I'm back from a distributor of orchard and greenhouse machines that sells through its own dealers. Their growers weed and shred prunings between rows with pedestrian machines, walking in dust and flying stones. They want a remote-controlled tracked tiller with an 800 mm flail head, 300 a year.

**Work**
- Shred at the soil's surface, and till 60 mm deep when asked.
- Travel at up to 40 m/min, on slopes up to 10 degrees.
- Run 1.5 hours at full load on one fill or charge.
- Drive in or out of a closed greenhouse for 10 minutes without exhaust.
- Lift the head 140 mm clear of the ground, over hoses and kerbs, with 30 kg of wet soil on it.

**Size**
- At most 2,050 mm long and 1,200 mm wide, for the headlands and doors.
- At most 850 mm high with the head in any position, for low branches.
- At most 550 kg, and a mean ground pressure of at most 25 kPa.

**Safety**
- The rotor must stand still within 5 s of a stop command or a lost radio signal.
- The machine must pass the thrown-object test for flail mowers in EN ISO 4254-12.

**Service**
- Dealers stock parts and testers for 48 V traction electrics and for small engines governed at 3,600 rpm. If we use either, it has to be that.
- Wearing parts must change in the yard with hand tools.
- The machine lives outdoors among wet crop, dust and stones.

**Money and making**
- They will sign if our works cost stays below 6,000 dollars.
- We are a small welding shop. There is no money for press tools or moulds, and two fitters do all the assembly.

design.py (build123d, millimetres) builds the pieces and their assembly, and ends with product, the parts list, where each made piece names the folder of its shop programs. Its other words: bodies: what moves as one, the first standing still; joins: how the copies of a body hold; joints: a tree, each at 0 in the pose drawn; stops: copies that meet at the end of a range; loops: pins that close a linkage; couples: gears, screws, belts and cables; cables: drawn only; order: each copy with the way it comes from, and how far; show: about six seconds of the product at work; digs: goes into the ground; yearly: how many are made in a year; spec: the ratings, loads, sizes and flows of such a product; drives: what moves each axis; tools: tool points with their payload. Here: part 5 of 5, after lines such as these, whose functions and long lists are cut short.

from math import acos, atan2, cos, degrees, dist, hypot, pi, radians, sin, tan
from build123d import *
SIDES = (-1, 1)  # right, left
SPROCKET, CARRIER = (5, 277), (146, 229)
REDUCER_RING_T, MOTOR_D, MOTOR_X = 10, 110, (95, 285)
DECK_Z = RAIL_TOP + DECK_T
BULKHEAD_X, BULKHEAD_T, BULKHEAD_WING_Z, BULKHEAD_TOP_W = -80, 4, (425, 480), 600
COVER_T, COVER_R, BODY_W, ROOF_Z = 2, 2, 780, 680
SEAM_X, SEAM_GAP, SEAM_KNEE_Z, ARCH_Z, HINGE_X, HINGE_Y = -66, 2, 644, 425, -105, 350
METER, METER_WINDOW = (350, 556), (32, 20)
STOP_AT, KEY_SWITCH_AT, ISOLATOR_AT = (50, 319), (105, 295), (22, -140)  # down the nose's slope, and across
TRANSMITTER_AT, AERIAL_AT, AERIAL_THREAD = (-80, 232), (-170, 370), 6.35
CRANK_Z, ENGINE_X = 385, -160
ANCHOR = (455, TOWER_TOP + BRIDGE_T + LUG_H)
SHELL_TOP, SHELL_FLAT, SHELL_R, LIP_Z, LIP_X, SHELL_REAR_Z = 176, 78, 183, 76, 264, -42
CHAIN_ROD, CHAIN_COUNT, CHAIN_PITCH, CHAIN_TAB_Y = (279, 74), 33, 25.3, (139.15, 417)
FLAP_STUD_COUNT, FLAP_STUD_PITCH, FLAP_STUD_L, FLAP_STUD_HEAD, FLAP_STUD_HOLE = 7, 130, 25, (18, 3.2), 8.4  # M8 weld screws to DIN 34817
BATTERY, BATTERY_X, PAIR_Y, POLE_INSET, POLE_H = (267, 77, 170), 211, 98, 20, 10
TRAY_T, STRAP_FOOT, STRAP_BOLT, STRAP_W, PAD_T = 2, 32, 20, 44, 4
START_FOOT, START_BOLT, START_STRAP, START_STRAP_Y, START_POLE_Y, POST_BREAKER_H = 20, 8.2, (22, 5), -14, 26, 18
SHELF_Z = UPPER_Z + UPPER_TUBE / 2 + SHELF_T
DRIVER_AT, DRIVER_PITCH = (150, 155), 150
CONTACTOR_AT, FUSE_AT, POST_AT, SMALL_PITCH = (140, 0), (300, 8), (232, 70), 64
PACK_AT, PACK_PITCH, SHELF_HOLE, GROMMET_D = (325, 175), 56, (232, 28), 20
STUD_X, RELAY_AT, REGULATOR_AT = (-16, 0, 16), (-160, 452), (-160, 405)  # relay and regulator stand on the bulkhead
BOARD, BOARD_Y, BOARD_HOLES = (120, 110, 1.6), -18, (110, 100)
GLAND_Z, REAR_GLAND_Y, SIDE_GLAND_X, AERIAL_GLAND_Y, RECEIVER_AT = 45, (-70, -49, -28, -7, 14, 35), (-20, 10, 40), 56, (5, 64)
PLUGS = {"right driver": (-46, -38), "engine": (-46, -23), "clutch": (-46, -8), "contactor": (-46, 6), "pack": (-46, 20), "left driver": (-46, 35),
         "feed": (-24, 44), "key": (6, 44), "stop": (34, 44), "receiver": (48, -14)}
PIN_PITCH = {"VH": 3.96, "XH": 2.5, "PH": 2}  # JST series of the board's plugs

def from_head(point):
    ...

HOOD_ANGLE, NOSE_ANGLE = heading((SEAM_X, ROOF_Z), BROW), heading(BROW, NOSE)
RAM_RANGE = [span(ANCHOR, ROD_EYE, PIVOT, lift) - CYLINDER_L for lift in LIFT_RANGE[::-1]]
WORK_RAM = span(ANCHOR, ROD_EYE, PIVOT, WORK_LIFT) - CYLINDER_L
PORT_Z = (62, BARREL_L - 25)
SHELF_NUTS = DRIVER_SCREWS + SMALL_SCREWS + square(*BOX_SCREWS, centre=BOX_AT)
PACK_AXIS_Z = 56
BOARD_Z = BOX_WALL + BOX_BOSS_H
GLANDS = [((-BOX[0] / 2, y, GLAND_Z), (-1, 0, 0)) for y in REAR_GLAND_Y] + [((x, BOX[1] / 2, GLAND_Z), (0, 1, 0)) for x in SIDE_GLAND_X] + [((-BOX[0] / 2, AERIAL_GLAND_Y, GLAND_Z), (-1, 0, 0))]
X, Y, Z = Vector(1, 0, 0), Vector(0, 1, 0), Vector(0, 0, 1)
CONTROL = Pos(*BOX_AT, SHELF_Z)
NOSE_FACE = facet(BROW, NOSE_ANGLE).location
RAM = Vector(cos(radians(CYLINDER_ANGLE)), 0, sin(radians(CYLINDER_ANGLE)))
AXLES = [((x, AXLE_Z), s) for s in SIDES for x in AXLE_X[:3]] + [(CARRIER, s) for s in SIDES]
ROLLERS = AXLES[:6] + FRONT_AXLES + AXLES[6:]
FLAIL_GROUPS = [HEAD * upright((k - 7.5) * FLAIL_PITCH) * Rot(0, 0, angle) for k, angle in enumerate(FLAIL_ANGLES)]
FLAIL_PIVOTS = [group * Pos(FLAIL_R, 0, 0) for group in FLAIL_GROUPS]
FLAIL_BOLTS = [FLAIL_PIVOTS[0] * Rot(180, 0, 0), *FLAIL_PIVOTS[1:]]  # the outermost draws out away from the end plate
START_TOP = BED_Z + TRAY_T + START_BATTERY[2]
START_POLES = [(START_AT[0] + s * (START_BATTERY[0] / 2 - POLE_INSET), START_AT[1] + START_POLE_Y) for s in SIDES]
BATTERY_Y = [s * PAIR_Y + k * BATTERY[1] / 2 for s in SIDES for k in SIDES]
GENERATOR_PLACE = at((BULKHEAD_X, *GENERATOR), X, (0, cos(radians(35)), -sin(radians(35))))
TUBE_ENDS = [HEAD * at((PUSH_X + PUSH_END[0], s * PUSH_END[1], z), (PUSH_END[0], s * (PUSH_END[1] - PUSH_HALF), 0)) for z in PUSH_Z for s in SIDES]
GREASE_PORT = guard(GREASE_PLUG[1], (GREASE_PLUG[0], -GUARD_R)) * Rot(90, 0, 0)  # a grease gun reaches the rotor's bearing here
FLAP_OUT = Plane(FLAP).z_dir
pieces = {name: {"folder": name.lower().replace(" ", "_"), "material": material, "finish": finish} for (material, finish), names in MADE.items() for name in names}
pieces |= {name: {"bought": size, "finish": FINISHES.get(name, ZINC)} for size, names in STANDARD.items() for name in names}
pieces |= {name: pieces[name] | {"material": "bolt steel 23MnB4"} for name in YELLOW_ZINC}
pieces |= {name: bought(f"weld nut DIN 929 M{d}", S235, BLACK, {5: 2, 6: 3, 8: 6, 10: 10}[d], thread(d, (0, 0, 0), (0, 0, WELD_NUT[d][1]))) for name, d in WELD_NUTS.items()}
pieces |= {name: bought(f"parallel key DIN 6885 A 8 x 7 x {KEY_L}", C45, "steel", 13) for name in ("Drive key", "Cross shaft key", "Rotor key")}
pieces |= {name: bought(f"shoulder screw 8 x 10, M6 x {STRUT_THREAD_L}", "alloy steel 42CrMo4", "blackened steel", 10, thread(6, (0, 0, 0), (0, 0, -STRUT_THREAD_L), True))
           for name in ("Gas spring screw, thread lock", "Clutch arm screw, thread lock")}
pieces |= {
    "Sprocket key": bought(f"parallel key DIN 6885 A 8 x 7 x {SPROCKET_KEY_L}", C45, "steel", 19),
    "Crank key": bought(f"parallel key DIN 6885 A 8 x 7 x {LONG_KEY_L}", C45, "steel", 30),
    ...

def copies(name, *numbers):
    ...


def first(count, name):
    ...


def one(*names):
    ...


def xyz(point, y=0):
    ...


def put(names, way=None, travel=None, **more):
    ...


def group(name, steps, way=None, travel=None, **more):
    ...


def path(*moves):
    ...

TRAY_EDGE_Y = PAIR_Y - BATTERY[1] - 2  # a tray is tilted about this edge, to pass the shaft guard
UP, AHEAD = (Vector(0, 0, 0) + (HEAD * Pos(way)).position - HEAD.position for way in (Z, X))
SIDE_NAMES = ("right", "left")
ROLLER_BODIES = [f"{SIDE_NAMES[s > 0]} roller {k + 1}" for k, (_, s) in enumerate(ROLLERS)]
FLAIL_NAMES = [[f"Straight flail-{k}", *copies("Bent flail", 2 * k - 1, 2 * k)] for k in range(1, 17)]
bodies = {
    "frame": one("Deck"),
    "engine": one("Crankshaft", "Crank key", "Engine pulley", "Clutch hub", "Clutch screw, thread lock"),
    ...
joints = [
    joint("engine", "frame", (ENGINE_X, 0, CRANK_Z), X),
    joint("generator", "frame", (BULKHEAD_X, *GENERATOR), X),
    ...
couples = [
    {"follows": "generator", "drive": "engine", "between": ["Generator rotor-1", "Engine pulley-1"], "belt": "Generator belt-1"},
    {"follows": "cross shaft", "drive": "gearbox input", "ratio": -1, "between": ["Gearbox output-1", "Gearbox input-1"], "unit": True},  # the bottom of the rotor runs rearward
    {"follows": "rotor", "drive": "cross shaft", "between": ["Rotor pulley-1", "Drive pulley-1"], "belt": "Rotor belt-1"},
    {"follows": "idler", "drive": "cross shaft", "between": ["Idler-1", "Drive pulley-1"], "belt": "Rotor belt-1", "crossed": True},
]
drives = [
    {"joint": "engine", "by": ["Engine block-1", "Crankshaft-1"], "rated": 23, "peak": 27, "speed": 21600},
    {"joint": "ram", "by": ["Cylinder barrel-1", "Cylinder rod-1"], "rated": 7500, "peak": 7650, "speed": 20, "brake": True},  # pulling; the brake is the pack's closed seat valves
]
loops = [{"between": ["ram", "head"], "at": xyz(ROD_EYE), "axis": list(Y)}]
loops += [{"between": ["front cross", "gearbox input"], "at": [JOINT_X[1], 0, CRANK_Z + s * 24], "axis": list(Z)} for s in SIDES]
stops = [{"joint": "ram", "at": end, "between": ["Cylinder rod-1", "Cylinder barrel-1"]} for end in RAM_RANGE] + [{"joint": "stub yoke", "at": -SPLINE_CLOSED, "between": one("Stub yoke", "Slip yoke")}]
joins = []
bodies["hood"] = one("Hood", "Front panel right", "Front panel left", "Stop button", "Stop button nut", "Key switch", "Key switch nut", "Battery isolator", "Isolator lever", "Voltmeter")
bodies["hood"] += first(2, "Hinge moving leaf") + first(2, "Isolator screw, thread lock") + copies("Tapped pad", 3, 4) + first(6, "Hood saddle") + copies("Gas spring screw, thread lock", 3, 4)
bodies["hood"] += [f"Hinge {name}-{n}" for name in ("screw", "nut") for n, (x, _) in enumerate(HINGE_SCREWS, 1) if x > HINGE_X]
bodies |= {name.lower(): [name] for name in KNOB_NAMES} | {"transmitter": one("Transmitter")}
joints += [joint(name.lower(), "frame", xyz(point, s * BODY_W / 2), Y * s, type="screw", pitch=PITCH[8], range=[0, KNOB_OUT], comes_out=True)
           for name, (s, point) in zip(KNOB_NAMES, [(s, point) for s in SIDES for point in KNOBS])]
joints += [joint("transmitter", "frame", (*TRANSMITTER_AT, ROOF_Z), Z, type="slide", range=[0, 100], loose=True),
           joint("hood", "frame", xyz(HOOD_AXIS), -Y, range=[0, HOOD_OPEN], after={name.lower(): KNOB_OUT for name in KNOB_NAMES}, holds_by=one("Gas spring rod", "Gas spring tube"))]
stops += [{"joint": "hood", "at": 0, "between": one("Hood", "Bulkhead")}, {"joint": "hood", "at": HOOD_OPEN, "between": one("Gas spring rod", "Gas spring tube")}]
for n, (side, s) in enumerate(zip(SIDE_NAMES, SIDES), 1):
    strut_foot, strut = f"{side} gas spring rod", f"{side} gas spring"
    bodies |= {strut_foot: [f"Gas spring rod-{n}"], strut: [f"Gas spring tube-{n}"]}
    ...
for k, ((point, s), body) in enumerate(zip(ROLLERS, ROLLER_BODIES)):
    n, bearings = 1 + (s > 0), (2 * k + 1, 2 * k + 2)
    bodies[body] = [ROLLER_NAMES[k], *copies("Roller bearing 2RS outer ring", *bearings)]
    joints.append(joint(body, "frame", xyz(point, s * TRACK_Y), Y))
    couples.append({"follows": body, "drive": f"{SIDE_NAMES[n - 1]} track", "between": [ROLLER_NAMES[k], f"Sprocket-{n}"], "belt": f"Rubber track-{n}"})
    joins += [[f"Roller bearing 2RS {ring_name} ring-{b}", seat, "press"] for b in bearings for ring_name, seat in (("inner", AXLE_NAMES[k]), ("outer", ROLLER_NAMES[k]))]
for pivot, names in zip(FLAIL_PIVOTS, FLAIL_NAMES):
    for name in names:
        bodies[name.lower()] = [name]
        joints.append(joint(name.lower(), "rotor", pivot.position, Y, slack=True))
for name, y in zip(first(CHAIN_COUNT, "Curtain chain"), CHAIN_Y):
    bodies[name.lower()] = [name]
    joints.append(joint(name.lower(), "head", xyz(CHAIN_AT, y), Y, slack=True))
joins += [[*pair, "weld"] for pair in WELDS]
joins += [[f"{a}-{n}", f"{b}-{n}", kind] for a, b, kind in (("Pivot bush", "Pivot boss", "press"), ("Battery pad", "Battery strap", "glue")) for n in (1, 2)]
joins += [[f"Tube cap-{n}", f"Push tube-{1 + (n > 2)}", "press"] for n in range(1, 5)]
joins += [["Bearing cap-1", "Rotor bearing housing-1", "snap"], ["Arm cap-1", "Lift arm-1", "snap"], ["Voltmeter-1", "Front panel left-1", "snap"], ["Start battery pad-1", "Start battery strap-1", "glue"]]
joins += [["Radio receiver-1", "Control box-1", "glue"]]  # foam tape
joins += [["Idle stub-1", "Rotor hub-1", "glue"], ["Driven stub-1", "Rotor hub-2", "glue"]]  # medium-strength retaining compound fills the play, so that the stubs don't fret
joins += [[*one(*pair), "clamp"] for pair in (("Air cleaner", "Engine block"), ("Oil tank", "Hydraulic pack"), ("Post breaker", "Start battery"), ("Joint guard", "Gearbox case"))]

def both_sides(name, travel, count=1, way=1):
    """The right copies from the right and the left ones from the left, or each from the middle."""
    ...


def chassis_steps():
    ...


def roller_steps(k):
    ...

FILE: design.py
def track_steps(n):
    s, side = SIDES[n - 1], SIDE_NAMES[n - 1]
    out, four, axles = Y * s, range(4 * n - 3, 4 * n + 1), [k + 1 for k, (_, axle_side) in enumerate(AXLES) if axle_side == s]
    steps = [
        put(f"Reducer ring-{n}", path=path(-out * 130, Z * 500)),
        *group(f"{side} gearmotor", [put([f"{name}-{n}" for name in ("Reducer case", "Worm wheel", "Worm")]), put([f"Motor stator-{n}", f"Motor rotor-{n}"], X, 60), put(copies("Motor screw, thread lock", *four), X, 200)],
               path=path(-out * 110, X * 40, Z * 500)),
        put(copies("Reducer bolt, thread lock", *four), out, 40),
        *group(f"{side} sprocket shaft", [put(f"Sprocket shaft-{n}"), put(copies("Sprocket key", 2 * n - 1, 2 * n), Z, 15)], out, 200),
        put(f"End washer-{n}", -out, 30), put(f"End bolt, thread lock-{n}", -out, 30),
        *[step for k, (_, roller_side) in enumerate(ROLLERS[:8]) if roller_side == s for step in roller_steps(k)],
        *group(f"{side} carrier and sprocket", roller_steps(7 + n)[:1] + [put("@" + ROLLER_BODIES[7 + n]), put(f"Sprocket-{n}", -X, 80)], out, 200),
        put(f"Sprocket spacer-{n}", out, 80),
        *group(f"{side} outer plate", [put(f"Outer track plate {side}-1"), put(f"Tension lug-{2 * n - 1}", out, 30), put([f"Shaft bearing housing-{n}", f"Shaft bearing insert-{n}"], -out, 40),
                                       put(copies("Sprocket bearing bolt", *four), out, 45), put(copies("Sprocket bearing nut", *four), -out, 30)], out, 100),
        put(f"Bearing set screw-{n}", Z, 20),
    ]
    for tensioner, way, shift in ((2 * n - 1, out, 0), (2 * n, -out, len(AXLES))):
        steps += [put(copies("Axle washer", *[k + shift for k in axles]), way, 32), put(copies("Axle nut", *[k + shift for k in axles]), way, 30),
                  *group(f"tensioner {tensioner}", [put(f"Tension block-{tensioner}"), put(f"Tension screw-{tensioner}", -X, 20), put(f"Tension nut-{2 * tensioner}", -X, 70), put(f"Tension nut-{2 * tensioner - 1}", -X, 60)], way, 45),
                  put(f"Front axle nut-{tensioner}", way, 30)]
    return steps + [put(f"Rubber track-{n}", in_place="wound")]  # endless: it is levered over the rollers with the front axle slid back


def rotor_steps():
    steps = [put("Rotor tube-1"), *both_sides("Rotor hub", 40)]
    radials = [(pivot.position - place.position).normalized() for pivot, place in zip(FLAIL_PIVOTS, FLAIL_GROUPS)]
    steps += [put(copies("Flail lug", 2 * k + 1, 2 * k + 2), way, 80) for k, way in enumerate(radials)]
    for k, (names, way) in enumerate(zip(FLAIL_NAMES, radials), 1):
        head = Plane(FLAIL_BOLTS[k - 1]).z_dir
        steps += [*group(f"flail set {k}", [put(f"Flail bush-{k}"), put(names[0], Y, 25), put(names[1], -Y, 25), put(names[2], Y, 25)], way, 110),
                  put(f"Flail bolt-{k}", head, 55), put(f"Flail nut-{k}", -head, 25)]
    return steps + both_sides("Wrap ring", 30)


def head_steps():
    return [
        put("Rotor hood-1"), put(first(FLAP_STUD_COUNT, "Flap stud"), -FLAP_OUT, 35),
        put("End plate right-1", -Y, 40),
        *group("right arm", [put("Lift arm-1"), put("Pivot boss-1", -Y, 40)], UP - AHEAD, 150),
        *group("left arm", [put("Lift arm-2"), put("Pivot boss-2", Y, 40), put("Shaft tube-1", Y, 20)], UP - AHEAD, 150),
        *group("left end", [put("End plate left-1"), put(one("Tensioner nut") + first(2, "Guard nut"), -Y, 20)], Y, 40),
        put(first(2, "Head bearing nut"), path=path(-Y * 20, -(UP + AHEAD) * 220)), put(copies("Head bearing nut", 3, 4), path=path(-Y * 20, UP * 200)),
        *group("rod anchor", [put("Bridge-2"), put(copies("Cylinder lug", 3, 4), UP, 20)], UP, 30),
        *both_sides("Pivot bush", 40),
        *group("push bar", [put(first(2, "Push arm")), put("Push tube-1", -UP + AHEAD, 40), put("Push tube-2", UP, 40), put("Screen-1", AHEAD, 30)], UP, 120),
        *both_sides("Push bar washer", 10, 2), *both_sides("Push bar bolt", 40, 2), *both_sides("Push bar nut", 25, 2, -1),
        *[put(f"Tube cap-{n}", Plane(place).z_dir, 16) for n, place in enumerate(TUBE_ENDS, 1)],
        *group("rotor", rotor_steps(), -UP, 320),
        *group("driven stub", [put("Driven stub-1"), put("Rotor key-1", UP, 15)], Y, 220), *group("idle stub", [put("Idle stub-1"), put("Rotor key-3", UP, 15)], -Y, 220),
        *[put([f"Rotor bearing housing-{n}", f"Rotor bearing insert-{n}"], Y * s, 130) for n, s in enumerate(SIDES, 1)],
        put(one("Gearbox case", "Gearbox input", "Gearbox output"), path=path(-Y * 20, -X * 360)),
        put(first(2, "Gearbox bolt, thread lock"), path=path(Y * 35, UP * 200)), put(copies("Gearbox bolt, thread lock", 3, 4), path=path(Y * 35, -UP * 12, -AHEAD * 320)),
        *group("cross shaft", [put("Cross shaft-1"), put("Cross shaft key-1", UP, 15)], Y, 560),
        put(["Shaft bearing housing-4", "Shaft bearing insert-4"], Y, 130),
        put(first(4, "Head bearing bolt, thread lock"), -Y, 40), put(copies("Head bearing bolt, thread lock", *range(5, 13)), Y, 40),
        put(copies("Bearing set screw", 4, 5, 6), UP, 15), put(first(2, "Hub set screw, thread lock"), -UP, 20), put(one("Bearing cap", "Arm cap"), -Y, 30),
        put(one("Belt tensioner", "Idler"), Y, 110), put("Tensioner bolt, thread lock-1", Y, 110),
        put(["Cross shaft key-2", "Rotor key-2"], UP, 15), put(one("Drive pulley", "Rotor pulley"), Y, 90),
        put(copies("End washer", 3, 4), Y, 20), put(copies("End bolt, thread lock", 3, 4), Y, 30), put("Pulley set screw, thread lock-1", AHEAD, 60), put("Pulley set screw, thread lock-2", -UP, 60),
        put("Rotor belt-1", in_place="wound"),  # endless: it slips over the pulleys while the idler is swung back
        *group("belt guard", [put("Guard band-1"), put("Guard strip-1", Y, 20), put(first(2, "Guard tab") + one("Grease plug nut"), -Y, 30)], Y, 130),
        put(first(2, "Guard tab bolt, thread lock"), Y, 30), put("Grease plug, nylon patch-1", Plane(GREASE_PORT).z_dir, 16),
        put("Guard face-1", Y, 20), put(first(2, "Guard washer"), Y, 10), put(first(2, "Guard bolt, thread lock") + one("Guard middle bolt, thread lock"), Y, 30),
        *[step for n, s in enumerate(SIDES, 1) for step in group(f"skid {n}", [put(f"Skid-{n}"), put(f"Skid shoe-{n}", -UP, 30)], Y * s, 160)],
        *both_sides("Skid washer", 10, 3), *both_sides("Skid bolt", 40, 3), *both_sides("Skid nut", 20, 3, -1),
        put("Stone flap-1", FLAP_OUT, 30), put("Flap strip-1", FLAP_OUT, 30), put(first(FLAP_STUD_COUNT, "Flap nut"), FLAP_OUT, 20),
        *group("chain carrier", [put("Chain carrier-1"), put(first(4, "Chain tab"), AHEAD, 20)], AHEAD, 100), put(first(2, "Lip bolt"), UP, 30), put(first(2, "Lip nut"), -UP, 20),
        *both_sides("Carrier washer", 10), *both_sides("Carrier bolt", 35), *both_sides("Carrier nut", 20, way=-1),
        put(first(CHAIN_COUNT, "Curtain chain"), X, 40), put("Chain rod-1", -Y, 880), *both_sides("Chain rod nut", 25), put("Drive key-3", Z, 15), put("Joint guard-1", -X, 240),
    ]


def shelf_steps():
    return [
        put("Shelf-1"), put(first(len(SHELF_NUTS), "Shelf nut"), -Z, 15), put("Grommet-1", Z, 15), put(first(2, "Motor driver") + one("Contactor", "Main fuse", "Minus bar", "Control box"), Z, 20), put(first(10, "Equipment screw, thread lock") + first(4, "Control box screw, nylon patch"), Z, 70),
        put(first(6, "Cable gland") + ["Cable gland-10"], -X, 12), put(copies("Cable gland", 7, 8, 9), Y, 12),
        put(one("Control board", "Radio receiver"), Z, 70), put(first(4, "Board screw"), Z, 60), put("Control box lid-1", Z, 20), put(first(4, "Lid screw"), Z, 30),
        *group("power pack", [put("Hydraulic pack-1"), put("Oil tank-1", Y, 30)], Z, 100), put(first(2, "Pack bolt, thread lock"), -Z, 30),
    ]


def cover_steps():
    out = Vector(-sin(radians(NOSE_ANGLE)), 0, cos(radians(NOSE_ANGLE)))
    return [
        put("Hood-1"), put("Front panel right-1", -Y, 20), put("Front panel left-1", Y, 20),
        put("Tapped pad-3", Y, 20), put("Tapped pad-4", -Y, 20), put(first(6, "Hood saddle"), -Z, 30),
        *group("rear cover", [put("Rear deck-1"), *both_sides("Rear panel", 20), *both_sides("Tapped pad", 20, way=-1)], -X, 60),
        put(first(2, "Hinge fixed leaf") + first(2, "Hinge moving leaf"), Z, 20), put(first(8, "Hinge screw"), Z, 20), put(first(8, "Hinge nut"), -Z, 20),
        *[step for n, s in enumerate(SIDES, 1) for step in (put([f"Gas spring tube-{n}", f"Gas spring rod-{n}"], -Y * s, 40), put(copies("Gas spring screw, thread lock", n, n + 2), -Y * s, 30))],
        put(one("Stop button", "Key switch"), out, 50), put(one("Stop button nut", "Key switch nut"), -out, 45),
        put(one("Battery isolator", "Isolator lever"), out, 30), put(first(2, "Isolator screw, thread lock"), -out, 20), put("Voltmeter-1", Y, 30),
        put("Aerial-1", Z, 30), put("Aerial nut-1", -Z, 25),
    ]


order = [
    *chassis_steps(), *track_steps(1), *track_steps(2),
    *group("engine", [put(one("Engine block", "Fan cowl", "Fuel tank", "Tank cap", "Muffler", "Exhaust shield", "Crankshaft")), put("Crank key-1", Z, 15), put("Engine pulley-1", X, 100)], -X, 520),
    *[put(copies("Engine bolt", n, n + 2), path=path(Z * 40, Y * s * 80, Z * 120, Y * s * 300)) for n, s in enumerate(SIDES, 1)], put(first(4, "Engine nut"), -Z, 260),
    *group("start battery", [put("Start battery tray-1"), put("Start battery-1", Z, 40), put(one("Start battery pad", "Post breaker"), Z, 80), put("Start battery strap-1", Z, 20)], path=path(-Y * 30, Z * 130, -Y * 300)),
    put(first(2, "Start battery bolt, nylon patch"), path=path(Z * 200, -Y * 300)),
    *[put(f"Battery tray-{n}", turn={"at": [0, s * TRAY_EDGE_Y, DECK_Z], "axis": list(X * s), "angle": 30}, path=path(Y * s * 20 + Z * 5, Z * 520)) for n, s in enumerate(SIDES, 1)],
    put(one("Generator housing", "Generator rotor"), path=path(X * 70, Z * 250)), put(first(2, "Generator bolt"), X, 600),
    put(first(2, "Generator washer"), path=path(-X * 20, Z * 35, Y * 460)), put(first(2, "Generator nut"), path=path(-X * 18, Z * 35, Y * 460)),
    put(first(2, "Generator belt"), in_place="wound"),  # endless: they go in through the clutch's window, with the generator slid down
    put(one("Start relay", "Charge regulator"), X, 30), put(first(4, "Bulkhead screw, thread lock"), X, 50),
    put(one("Clutch field", "Clutch hub", "Clutch armature"), path=path(X * 52, -Y * 40, Z * 450)), put("Clutch screw, thread lock-1", path=path(X * 90, Z * 450)),
    put("Clutch arm screw, thread lock-1", path=path(X * 30, -Y * 100, Z * 550)),
    put("Drive key-4", Z, 15), put("Rear coupling hub-1", path=path(X * 40, Z * 450)), put(["Coupling spider-1"], path=path(X * 20, Z * 450)), put("Front coupling hub-1", path=path(X * 20, Z * 450)),
    *group("drive shaft", [put("Drive shaft-1"), put("Drive key-1", Z, 15)], X, 650),
    put(["Shaft bearing housing-3", "Shaft bearing insert-3"], X, 220), put(first(4, "Shaft bearing screw, thread lock"), X, 25), put("Bearing set screw-3", Z, 12), put("Drive set screw, thread lock-1", -Y, 25),
    put("Drive set screw, thread lock-4", Y, 25), put("Drive key-2", Z, 15), put(first(2, "Yoke") + first(2, "Joint cross") + one("Slip yoke", "Stub yoke"), X, 180), put("Drive set screw, thread lock-2", -Z, 20),
    put(copies("Battery", 1, 3), Z, 520), put(copies("Battery", 2, 4), Z, 520),
    *[step for n in (1, 2) for step in group(f"strap {n}", [put(f"Battery strap-{n}"), put(f"Battery pad-{n}", -Z, 190)], path=path(Z * 200, X * 30, Z * 320))],
    put(first(4, "Strap bolt, thread lock"), path=path(Z * 210, X * 30, Z * 320)),
    *group("shelf", shelf_steps(), Z, 300), put(first(6, "Shelf screw, thread lock"), Z, 20),
    *group("belly pan", [put("Belly pan-1"), put(first(2, "Pan nut"), -X, 20)], -Z, 120), put(first(2, "Pan front bolt, thread lock"), X, 30), put(first(2, "Pan rear bolt, thread lock"), -Z, 20),

    *group("head", head_steps(), X, 200), put("Drive set screw, thread lock-3", -Z, 60),
    *both_sides("Pivot sleeve", 40), *both_sides("Pivot washer", 10), put(first(2, "Pivot nut"), Z, 120), *both_sides("Pivot bolt", 80),
    put(one("Cylinder barrel", "Cylinder rod"), Z, 200), put(first(2, "Cylinder pin"), -Y, 65),
    *[put(copies(name, n, n + 2), Y * s, 30) for name in ("End washer", "End bolt, thread lock") for n, s in enumerate(SIDES, 5)],
    *group("covers", cover_steps(), Z, 560), *both_sides("Star knob", 30, 2), put(first(2, "Roof screw, thread lock"), Z, 25), put(first(2, "Tail bolt, thread lock"), -X, 30),
    put(one("Air cleaner", "Dust bowl", "Rain cap"), -X, 120), put("Transmitter-1", Z, 80),
]


def bent(d, corners, body, diameters=3.3):
    """Stops along straight runs, bent to so many diameters at each corner."""
    corners = [Vector(corner) for corner in corners]
    ways = [(b - a).normalized() for a, b in zip(corners, corners[1:])]
    marks = [(corners[0], ways[0])]
    for corner, before, after in zip(corners[1:], ways, ways[1:]):
        run = diameters * d * tan(radians(before.get_angle(after) / 2))
        marks += [(corner - before * run, before), (corner + after * run, after)]
    marks.append((corners[-1], ways[-1]))
    return [[body, list(point), list(way)] for k, (point, way) in enumerate(marks) if k == 0 or (point - marks[k - 1][0]).length > 1]


def cable(d, colour, *corners, body="frame"):
    return {"d": d, "finish": f"{colour} rubber", "through": bent(d, corners, body)}


def hose(*corners):
    """From the pack to the cylinder, with bends of 50 radius."""
    *fixed, (_, *port) = bent(12, corners, "frame", 4.2)
    return {"d": 12, "finish": "black rubber", "through": [*fixed, ["barrel", *port]]}


def under_hood(x, y):
    return (x, y, ROOF_Z + (x - SEAM_X) * tan(radians(HOOD_ANGLE)) - 12)


def to_hood(d, colour, side, lane, below, above):
    """From the frame to the hood, by a slack length that hangs along the hinge line."""
    shift, (down, up) = lane * (d + 3), (Vector(0, side * cos(radians(SLACK_DIP)), k * sin(radians(SLACK_DIP))) for k in SIDES)
    start, end = Vector(SLACK_X + shift, side * SLACK_Y[0], SLACK_Z), Vector(SLACK_X + shift, side * (SLACK_Y[1] - shift), SLACK_Z)
    crest, turn = start - down * 6 * d, end + up * 4 * d
    line = cable(d, colour, *below, (crest.X, crest.Y, below[-1][2]), crest, start)
    line["through"] += bent(d, [end, turn, under_hood(20, turn.Y), under_hood(290, turn.Y), *above], "hood")
    return line


def on_nose(point, height):
    return (NOSE_FACE * Pos(*point, height)).position


def shelf(x, y, height):
    return (x, y, SHELF_Z + height)


def pole(number, end, rise=0):
    return (BATTERY_X + end * (BATTERY[0] / 2 - POLE_INSET), BATTERY_Y[number - 1], DECK_Z + TRAY_T + BATTERY[2] + POLE_H + rise)


def link(number, end, rise):
    return cable(8, "black", pole(number, end), pole(number, end, rise), pole(number + 1, end, rise), pole(number + 1, end))


def to_isolator(stud, x):
    below = (stud[0] + 38, stud[1])
    return [under_hood(x, -300), (x, stud[1], 560), on_nose(below, -48), on_nose(below, 15), on_nose(stud, 15)]


def from_plug(name, *corners):
    """From a plug of the board, through its gland; heights are from the gland, and None keeps the gland's x or y."""
    (x, y), (point, way) = PLUGS[name], GLANDS[list(PLUGS).index(name)]
    plug, mouth = CONTROL.position + (x, y + BOARD_Y, BOARD_Z + BOARD[2] + 8), CONTROL.position + point
    knee = (plug.X, mouth.Y, mouth.Z) if way[0] else (mouth.X, plug.Y, mouth.Z)
    return [plug, knee, *[(mouth.X if cx is None else cx, mouth.Y if cy is None else cy, mouth.Z + dz) for cx, cy, dz in corners]]


def loom(name, *corners):
    return cable(LOOM_D, "black", *from_plug(name, *corners))


def feed_core(side, colour, *ends):
    """The two cores of the 12 V feed lie side by side until they part for the battery's poles."""
    plug, *corners = from_plug("feed", (None, -6, 0), (240, -6, 38), (0, -60, 38), (-120, -215, 24))
    return cable(3, colour, plug + X * PIN_PITCH["VH"] * side, *[Vector(corner) + Z * 1.6 * side for corner in corners], *ends)


# Rails and what they feed
# 48 V, 80 A (112 A for seconds): four 32 Ah batteries in series; main fuse, isolator, contactor; 16 mm2. All poles and studs wear rubber boots, not drawn
#   The 56 V 70 A generator charges them through its own fuse, on the batteries' side of the isolator, so that the isolator cuts off both sources.
#   Its regulator limits the battery current by a sensor clipped round the batteries' plus lead; the clip and its thin lead are tied to the power leads, not drawn.
#   Right and left track motor (21 A, 50 A peak): its own driver, 10 mm2 in, 3 x 4 mm2 out; Hall sensors and brake by the driver's second cable.
#   Pump motor (12 A): its starter relay, 10 mm2. Voltmeter: between the isolator and the minus bar.
#   The minus bar is bonded to the starting battery's minus, and so to engine and frame, 16 mm2: a short to the frame blows an 80 A fuse and spares the board's ground leads.
# 12 V, 10 A: the starting battery; starter 16 mm2; control board by "feed", from the 15 A breaker on its post, through its own fuse and the key switch ("key").
#   The start relay's socket is fed from the starter's battery stud through its 30 A fuse; the relay works the solenoid. The flywheel coil charges by the regulator into that feed.
#   Board outputs: clutch 3 A ("clutch"), contactor 0.3 A ("contactor"), fuel valve and start relay 1 A ("engine"), pump relay and two valve coils 1.3 A ("pack").
# 5 V, 0.2 A: the board's regulator; radio receiver ("receiver"), with a coaxial lead to the aerial; speed and direction to each driver ("right driver", "left driver").
#   The right driver's socket on the board has one pole more than the left's, left empty, so that the two plugs can't be swapped.
#   The controller's firmware, which mixes the sticks and opens all outputs when the radio is lost, is not written here
SLACK_X, SLACK_Y, SLACK_Z, SLACK_DIP = -70, (45, 305), 657, 30
LOOM_D, TERMINAL_X, TERMINAL_Z, STUD_Z, COIL_Z, BOND_Y = 5, DRIVER_AT[0] - 50, 12, 22, 57, -44
ISOLATOR_OUT, ISOLATOR_IN = ((ISOLATOR_AT[0] + 52, ISOLATOR_AT[1] + s * 13) for s in SIDES)
GENERATOR_PLUS, GENERATOR_MINUS = ((GENERATOR_PLACE * Pos(s * 22, 0, 140)).position for s in SIDES)
START_PLUS, START_MINUS = (*START_POLES[0], START_TOP + POST_BREAKER_H), (*START_POLES[1], START_TOP + POLE_H)
START_TAP = Vector(START_PLUS) + X * 15
LINE_IN, LINE_OUT = (shelf(CONTACTOR_AT[0] + s * 13, 0, COIL_Z) for s in (1, -1))
FUSE_CHARGE, FUSE_IN, FUSE_OUT = (shelf(FUSE_AT[0] + x, FUSE_AT[1], STUD_Z) for x in STUD_X)
MINUS = [shelf(POST_AT[0] + x, POST_AT[1], STUD_Z) for x in STUD_X]
RELAY_TOP, RELAY_FOOT, REGULATOR_TOP, REGULATOR_FOOT = (Vector(BULKHEAD_X + 14, y, z + k * h) for (y, z), h in ((RELAY_AT, 14), (REGULATOR_AT, 20)) for k in (1, -1))
cables = [
    link(1, -1, 30), link(2, 1, 34), link(3, -1, 30),
    cable(8, "#b01822", pole(1, 1), pole(1, 1, 32), (410, BATTERY_Y[0], 413), (410, BATTERY_Y[0], 512), (410, 32, 512), (325, 32, 512), FUSE_IN),
    to_hood(8, "#b01822", -1, 1, [FUSE_OUT, (*FUSE_OUT[:2], 576)], to_isolator(ISOLATOR_IN, 392)),
    to_hood(8, "#b01822", -1, 0, [LINE_IN, (*LINE_IN[:2], 560)], to_isolator(ISOLATOR_OUT, 408)),
    cable(8, "black", pole(4, 1), pole(4, 1, 42), (SHELF_HOLE[0], SHELF_HOLE[1] + 30, 423), (*SHELF_HOLE, 445), shelf(*SHELF_HOLE, STUD_Z + 4), Vector(MINUS[1]) + Z * 4),
    cable(8, "#b01822", GENERATOR_PLUS, GENERATOR_PLUS + X * 150, (*FUSE_CHARGE[:2], GENERATOR_PLUS.Z - 8), FUSE_CHARGE),
    cable(8, "black", GENERATOR_MINUS, GENERATOR_MINUS + X * 120, Vector(MINUS[1]) + (0, 40, 30), MINUS[1]),
    cable(6, "#b01822", LINE_OUT, shelf(127, 30, COIL_Z + 14), shelf(273, 30, 72), shelf(273, PACK_AT[1] - 95, 72)),
    cable(6, "black", MINUS[2], shelf(256, 105, STUD_Z + 2), shelf(PACK_AT[0] - 32, 105, PACK_AXIS_Z - 27)),
    cable(6, "black", MINUS[0], shelf(195, 56, 14), shelf(76, 56, TERMINAL_Z), shelf(76, 100, TERMINAL_Z), shelf(TERMINAL_X, 100, TERMINAL_Z)),
    cable(6, "black", MINUS[0], shelf(205, 40, 12), shelf(205, -56, TERMINAL_Z), shelf(76, -56, TERMINAL_Z), shelf(76, -100, TERMINAL_Z), shelf(TERMINAL_X, -100, TERMINAL_Z)),
    *[cable(6, "#b01822", LINE_OUT, shelf(68, s * 30, 40), shelf(68, s * 120, TERMINAL_Z), shelf(TERMINAL_X, s * 120, TERMINAL_Z)) for s in SIDES],
    *[cable(d, "black", shelf(TERMINAL_X, s * y, TERMINAL_Z), shelf(x, s * y, TERMINAL_Z), (x, s * box_y, 404), (SPROCKET[0] + MOTOR_X[0] + 35, s * box_y, 404))
      for s in SIDES for d, x, y, box_y in ((10, 58, 218, 226), (6, 68, 198, 208))],
    cable(8, "#b01822", START_PLUS, (*START_PLUS[:2], CRANK_Z + 132), (START_PLUS[0], -150, CRANK_Z + 132)),
    cable(8, "black", START_MINUS, (*START_MINUS[:2], 450), (-185, -140, 450), (-185, -112, 450)),
    loom("right driver", (60, None, 0), (60, -160, TERMINAL_Z - GLAND_Z), (TERMINAL_X, -160, TERMINAL_Z - GLAND_Z)),
    loom("engine", (20, None, 0), (BULKHEAD_X + 24, RELAY_AT[0] - 14, 0), (BULKHEAD_X + 24, RELAY_AT[0] - 14, RELAY_TOP.Z - SHELF_Z - GLAND_Z)),
    cable(LOOM_D, "black", RELAY_TOP, RELAY_TOP + Z * 50, (-230, -128, CRANK_Z + 132), (ENGINE_X - 110, -128, CRANK_Z + 132)),  # to the starter's stud and solenoid
    cable(3, "black", RELAY_TOP + Y * 14, RELAY_TOP + (0, 14, 36), (ENGINE_X + 9, -120, 502), (ENGINE_X + 9, -42, 502), (ENGINE_X + 9, -42, CRANK_Z + 80)),  # to the fuel valve
    cable(4, "black", REGULATOR_TOP, RELAY_FOOT),
    cable(4, "black", REGULATOR_FOOT + Y * 12, REGULATOR_FOOT + (0, 12, -40), (-190, -148, 345), (-190, -112, 345)),  # from the flywheel coil
    loom("clutch", (0, None, 0), (BULKHEAD_X + 15, -90, -41), (BULKHEAD_X + 15, -9, -41)),
    loom("contactor", (CONTACTOR_AT[0], None, 0), (CONTACTOR_AT[0], -24, -3)),
    loom("pack", (190, None, 0), (190, -60, 42), (190, PACK_AT[1], 42), (PACK_AT[0] - 85, PACK_AT[1], 25)),
    loom("left driver", (170, None, 0), (110, -50, 12), (84, 0, 28), (84, 100, -2), (76, 160, TERMINAL_Z - GLAND_Z), (TERMINAL_X, 160, TERMINAL_Z - GLAND_Z)),
    feed_core(1, "#b01822", START_TAP + (40, -21, 82), START_TAP + (0, -4, 43), START_TAP),
    feed_core(-1, "black", Vector(START_MINUS) + (12, -12, 78), Vector(START_MINUS) + (5, -5, 0)),
    to_hood(LOOM_D, "black", 1, 2, from_plug("key", (None, -10, 0), (None, -10, 89), (200, 19, 89)), [under_hood(400, KEY_SWITCH_AT[1]), (425, KEY_SWITCH_AT[1], 505), on_nose(KEY_SWITCH_AT, -34)]),
    to_hood(LOOM_D, "black", 1, 1, from_plug("stop", (None, -10, 0), (None, -10, 82), (200, 19, 82)), [under_hood(380, STOP_AT[1]), (392, STOP_AT[1], 540), on_nose(STOP_AT, -34)]),
    to_hood(LOOM_D, "black", 1, 0, [MINUS[0], (*MINUS[0][:2], 588), (150, 19, 588)], [(METER[0] - 8, 335, METER[1]), (METER[0] - 8, BODY_W / 2 - 18, METER[1])]),
    cable(3, "black", *[CONTROL.position + point for point in ((PLUGS["receiver"][0], PLUGS["receiver"][1] + BOARD_Y, 20), (PLUGS["receiver"][0], PLUGS["receiver"][1] + BOARD_Y, 34), (52, 40, 34), (52, 64, 11), (28, 64, 11))]),
    cable(3, "black", *[CONTROL.position + (x, AERIAL_GLAND_Y, z) for x, z in ((RECEIVER_AT[0] - 23, 11), (-45, 11), (-45, GLAND_Z), (-115, GLAND_Z))],
          (120, -89, 610), (-104, -89, 610), (-104, 0, 645), (-104, 330, 645), (*AERIAL_AT, 645), (*AERIAL_AT, ROOF_Z - 16)),
    cable(4, "black", on_nose((ISOLATOR_AT[0] + 10, ISOLATOR_AT[1] + 25), 18), on_nose((ISOLATOR_AT[0] + 6, -60), 24), (400, 40, 626), (330, 130, 630), (300, 180, 606), (316, 240, 594), (340, 300, 585), (METER[0] + 8, 345, 584), (METER[0] + 8, 345, METER[1]), (METER[0] + 8, BODY_W / 2 - 18, METER[1]), body="hood"),
    cable(8, "black", MINUS[2], shelf(MINUS[2][0], BOND_Y, STUD_Z), shelf(40, BOND_Y, STUD_Z), (-110, -100, 515), START_MINUS),  # earth bond
]
# Hydraulic hoses, 1/4 inch: the cylinder's rod end to the pack's valves, and its cap end to the tank
PACK_PORTS, BARREL_PORTS = [shelf(PACK_AT[0] + 56, PACK_AT[1], z) for z in (52, 82)], [Vector(ANCHOR[0], 42, ANCHOR[1]) + RAM * z for z in PORT_Z]
cables += [hose(PACK_PORTS[0], (BARREL_PORTS[0].X, PACK_AT[1], BARREL_PORTS[0].Z), BARREL_PORTS[0]),
           hose(PACK_PORTS[1], (450, PACK_AT[1], PACK_PORTS[1][2] - 8), (520, 170, 562), (590, 160, 562), (BARREL_PORTS[1].X, 130, BARREL_PORTS[1].Z + 4), BARREL_PORTS[1])]

RUN_UP = 240
product = {
    "name": "Remote-controlled tracked tiller with flail head",
    "yearly": 300,
    "pieces": pieces,
    "bodies": bodies,
    "joins": joins,
    "joints": joints,
    "stops": stops,
    "loops": loops,
    "couples": couples,
    "drives": drives,
    "tools": [{"on": "Rotor hood-1", "at": xyz(from_head((0, SHELL_TOP))), "payload_kg": 30}],  # wet soil and clippings on the head, an estimate
    "cables": cables,
    "order": order,
    "digs": [name for names in FLAIL_NAMES for name in names],
    "show": [
        {"move": {"ram": RAM_RANGE[0], "engine": RUN_UP, "clutch": -RUN_UP}, "seconds": 1},
        {"move": {"ram": WORK_RAM, "engine": 840, "clutch": -RUN_UP}, "seconds": 1.5},
        {"move": {"ram": WORK_RAM, "engine": 1440, "clutch": -RUN_UP, "right track": 270, "left track": 270}, "seconds": 1.5, "steady": True},
        {"move": {"ram": WORK_RAM, "engine": 1920, "clutch": -RUN_UP, "right track": 450, "left track": 450}, "seconds": 1, "steady": True},
        {"move": {"ram": 0, "engine": 2160, "clutch": -RUN_UP, "right track": 570, "left track": 330}, "seconds": 1},
    ],
    "spec": {"grams": 455000,
             "volts": 48, "rpm": 3600, "use": "vehicle, engine, outdoor"},
}
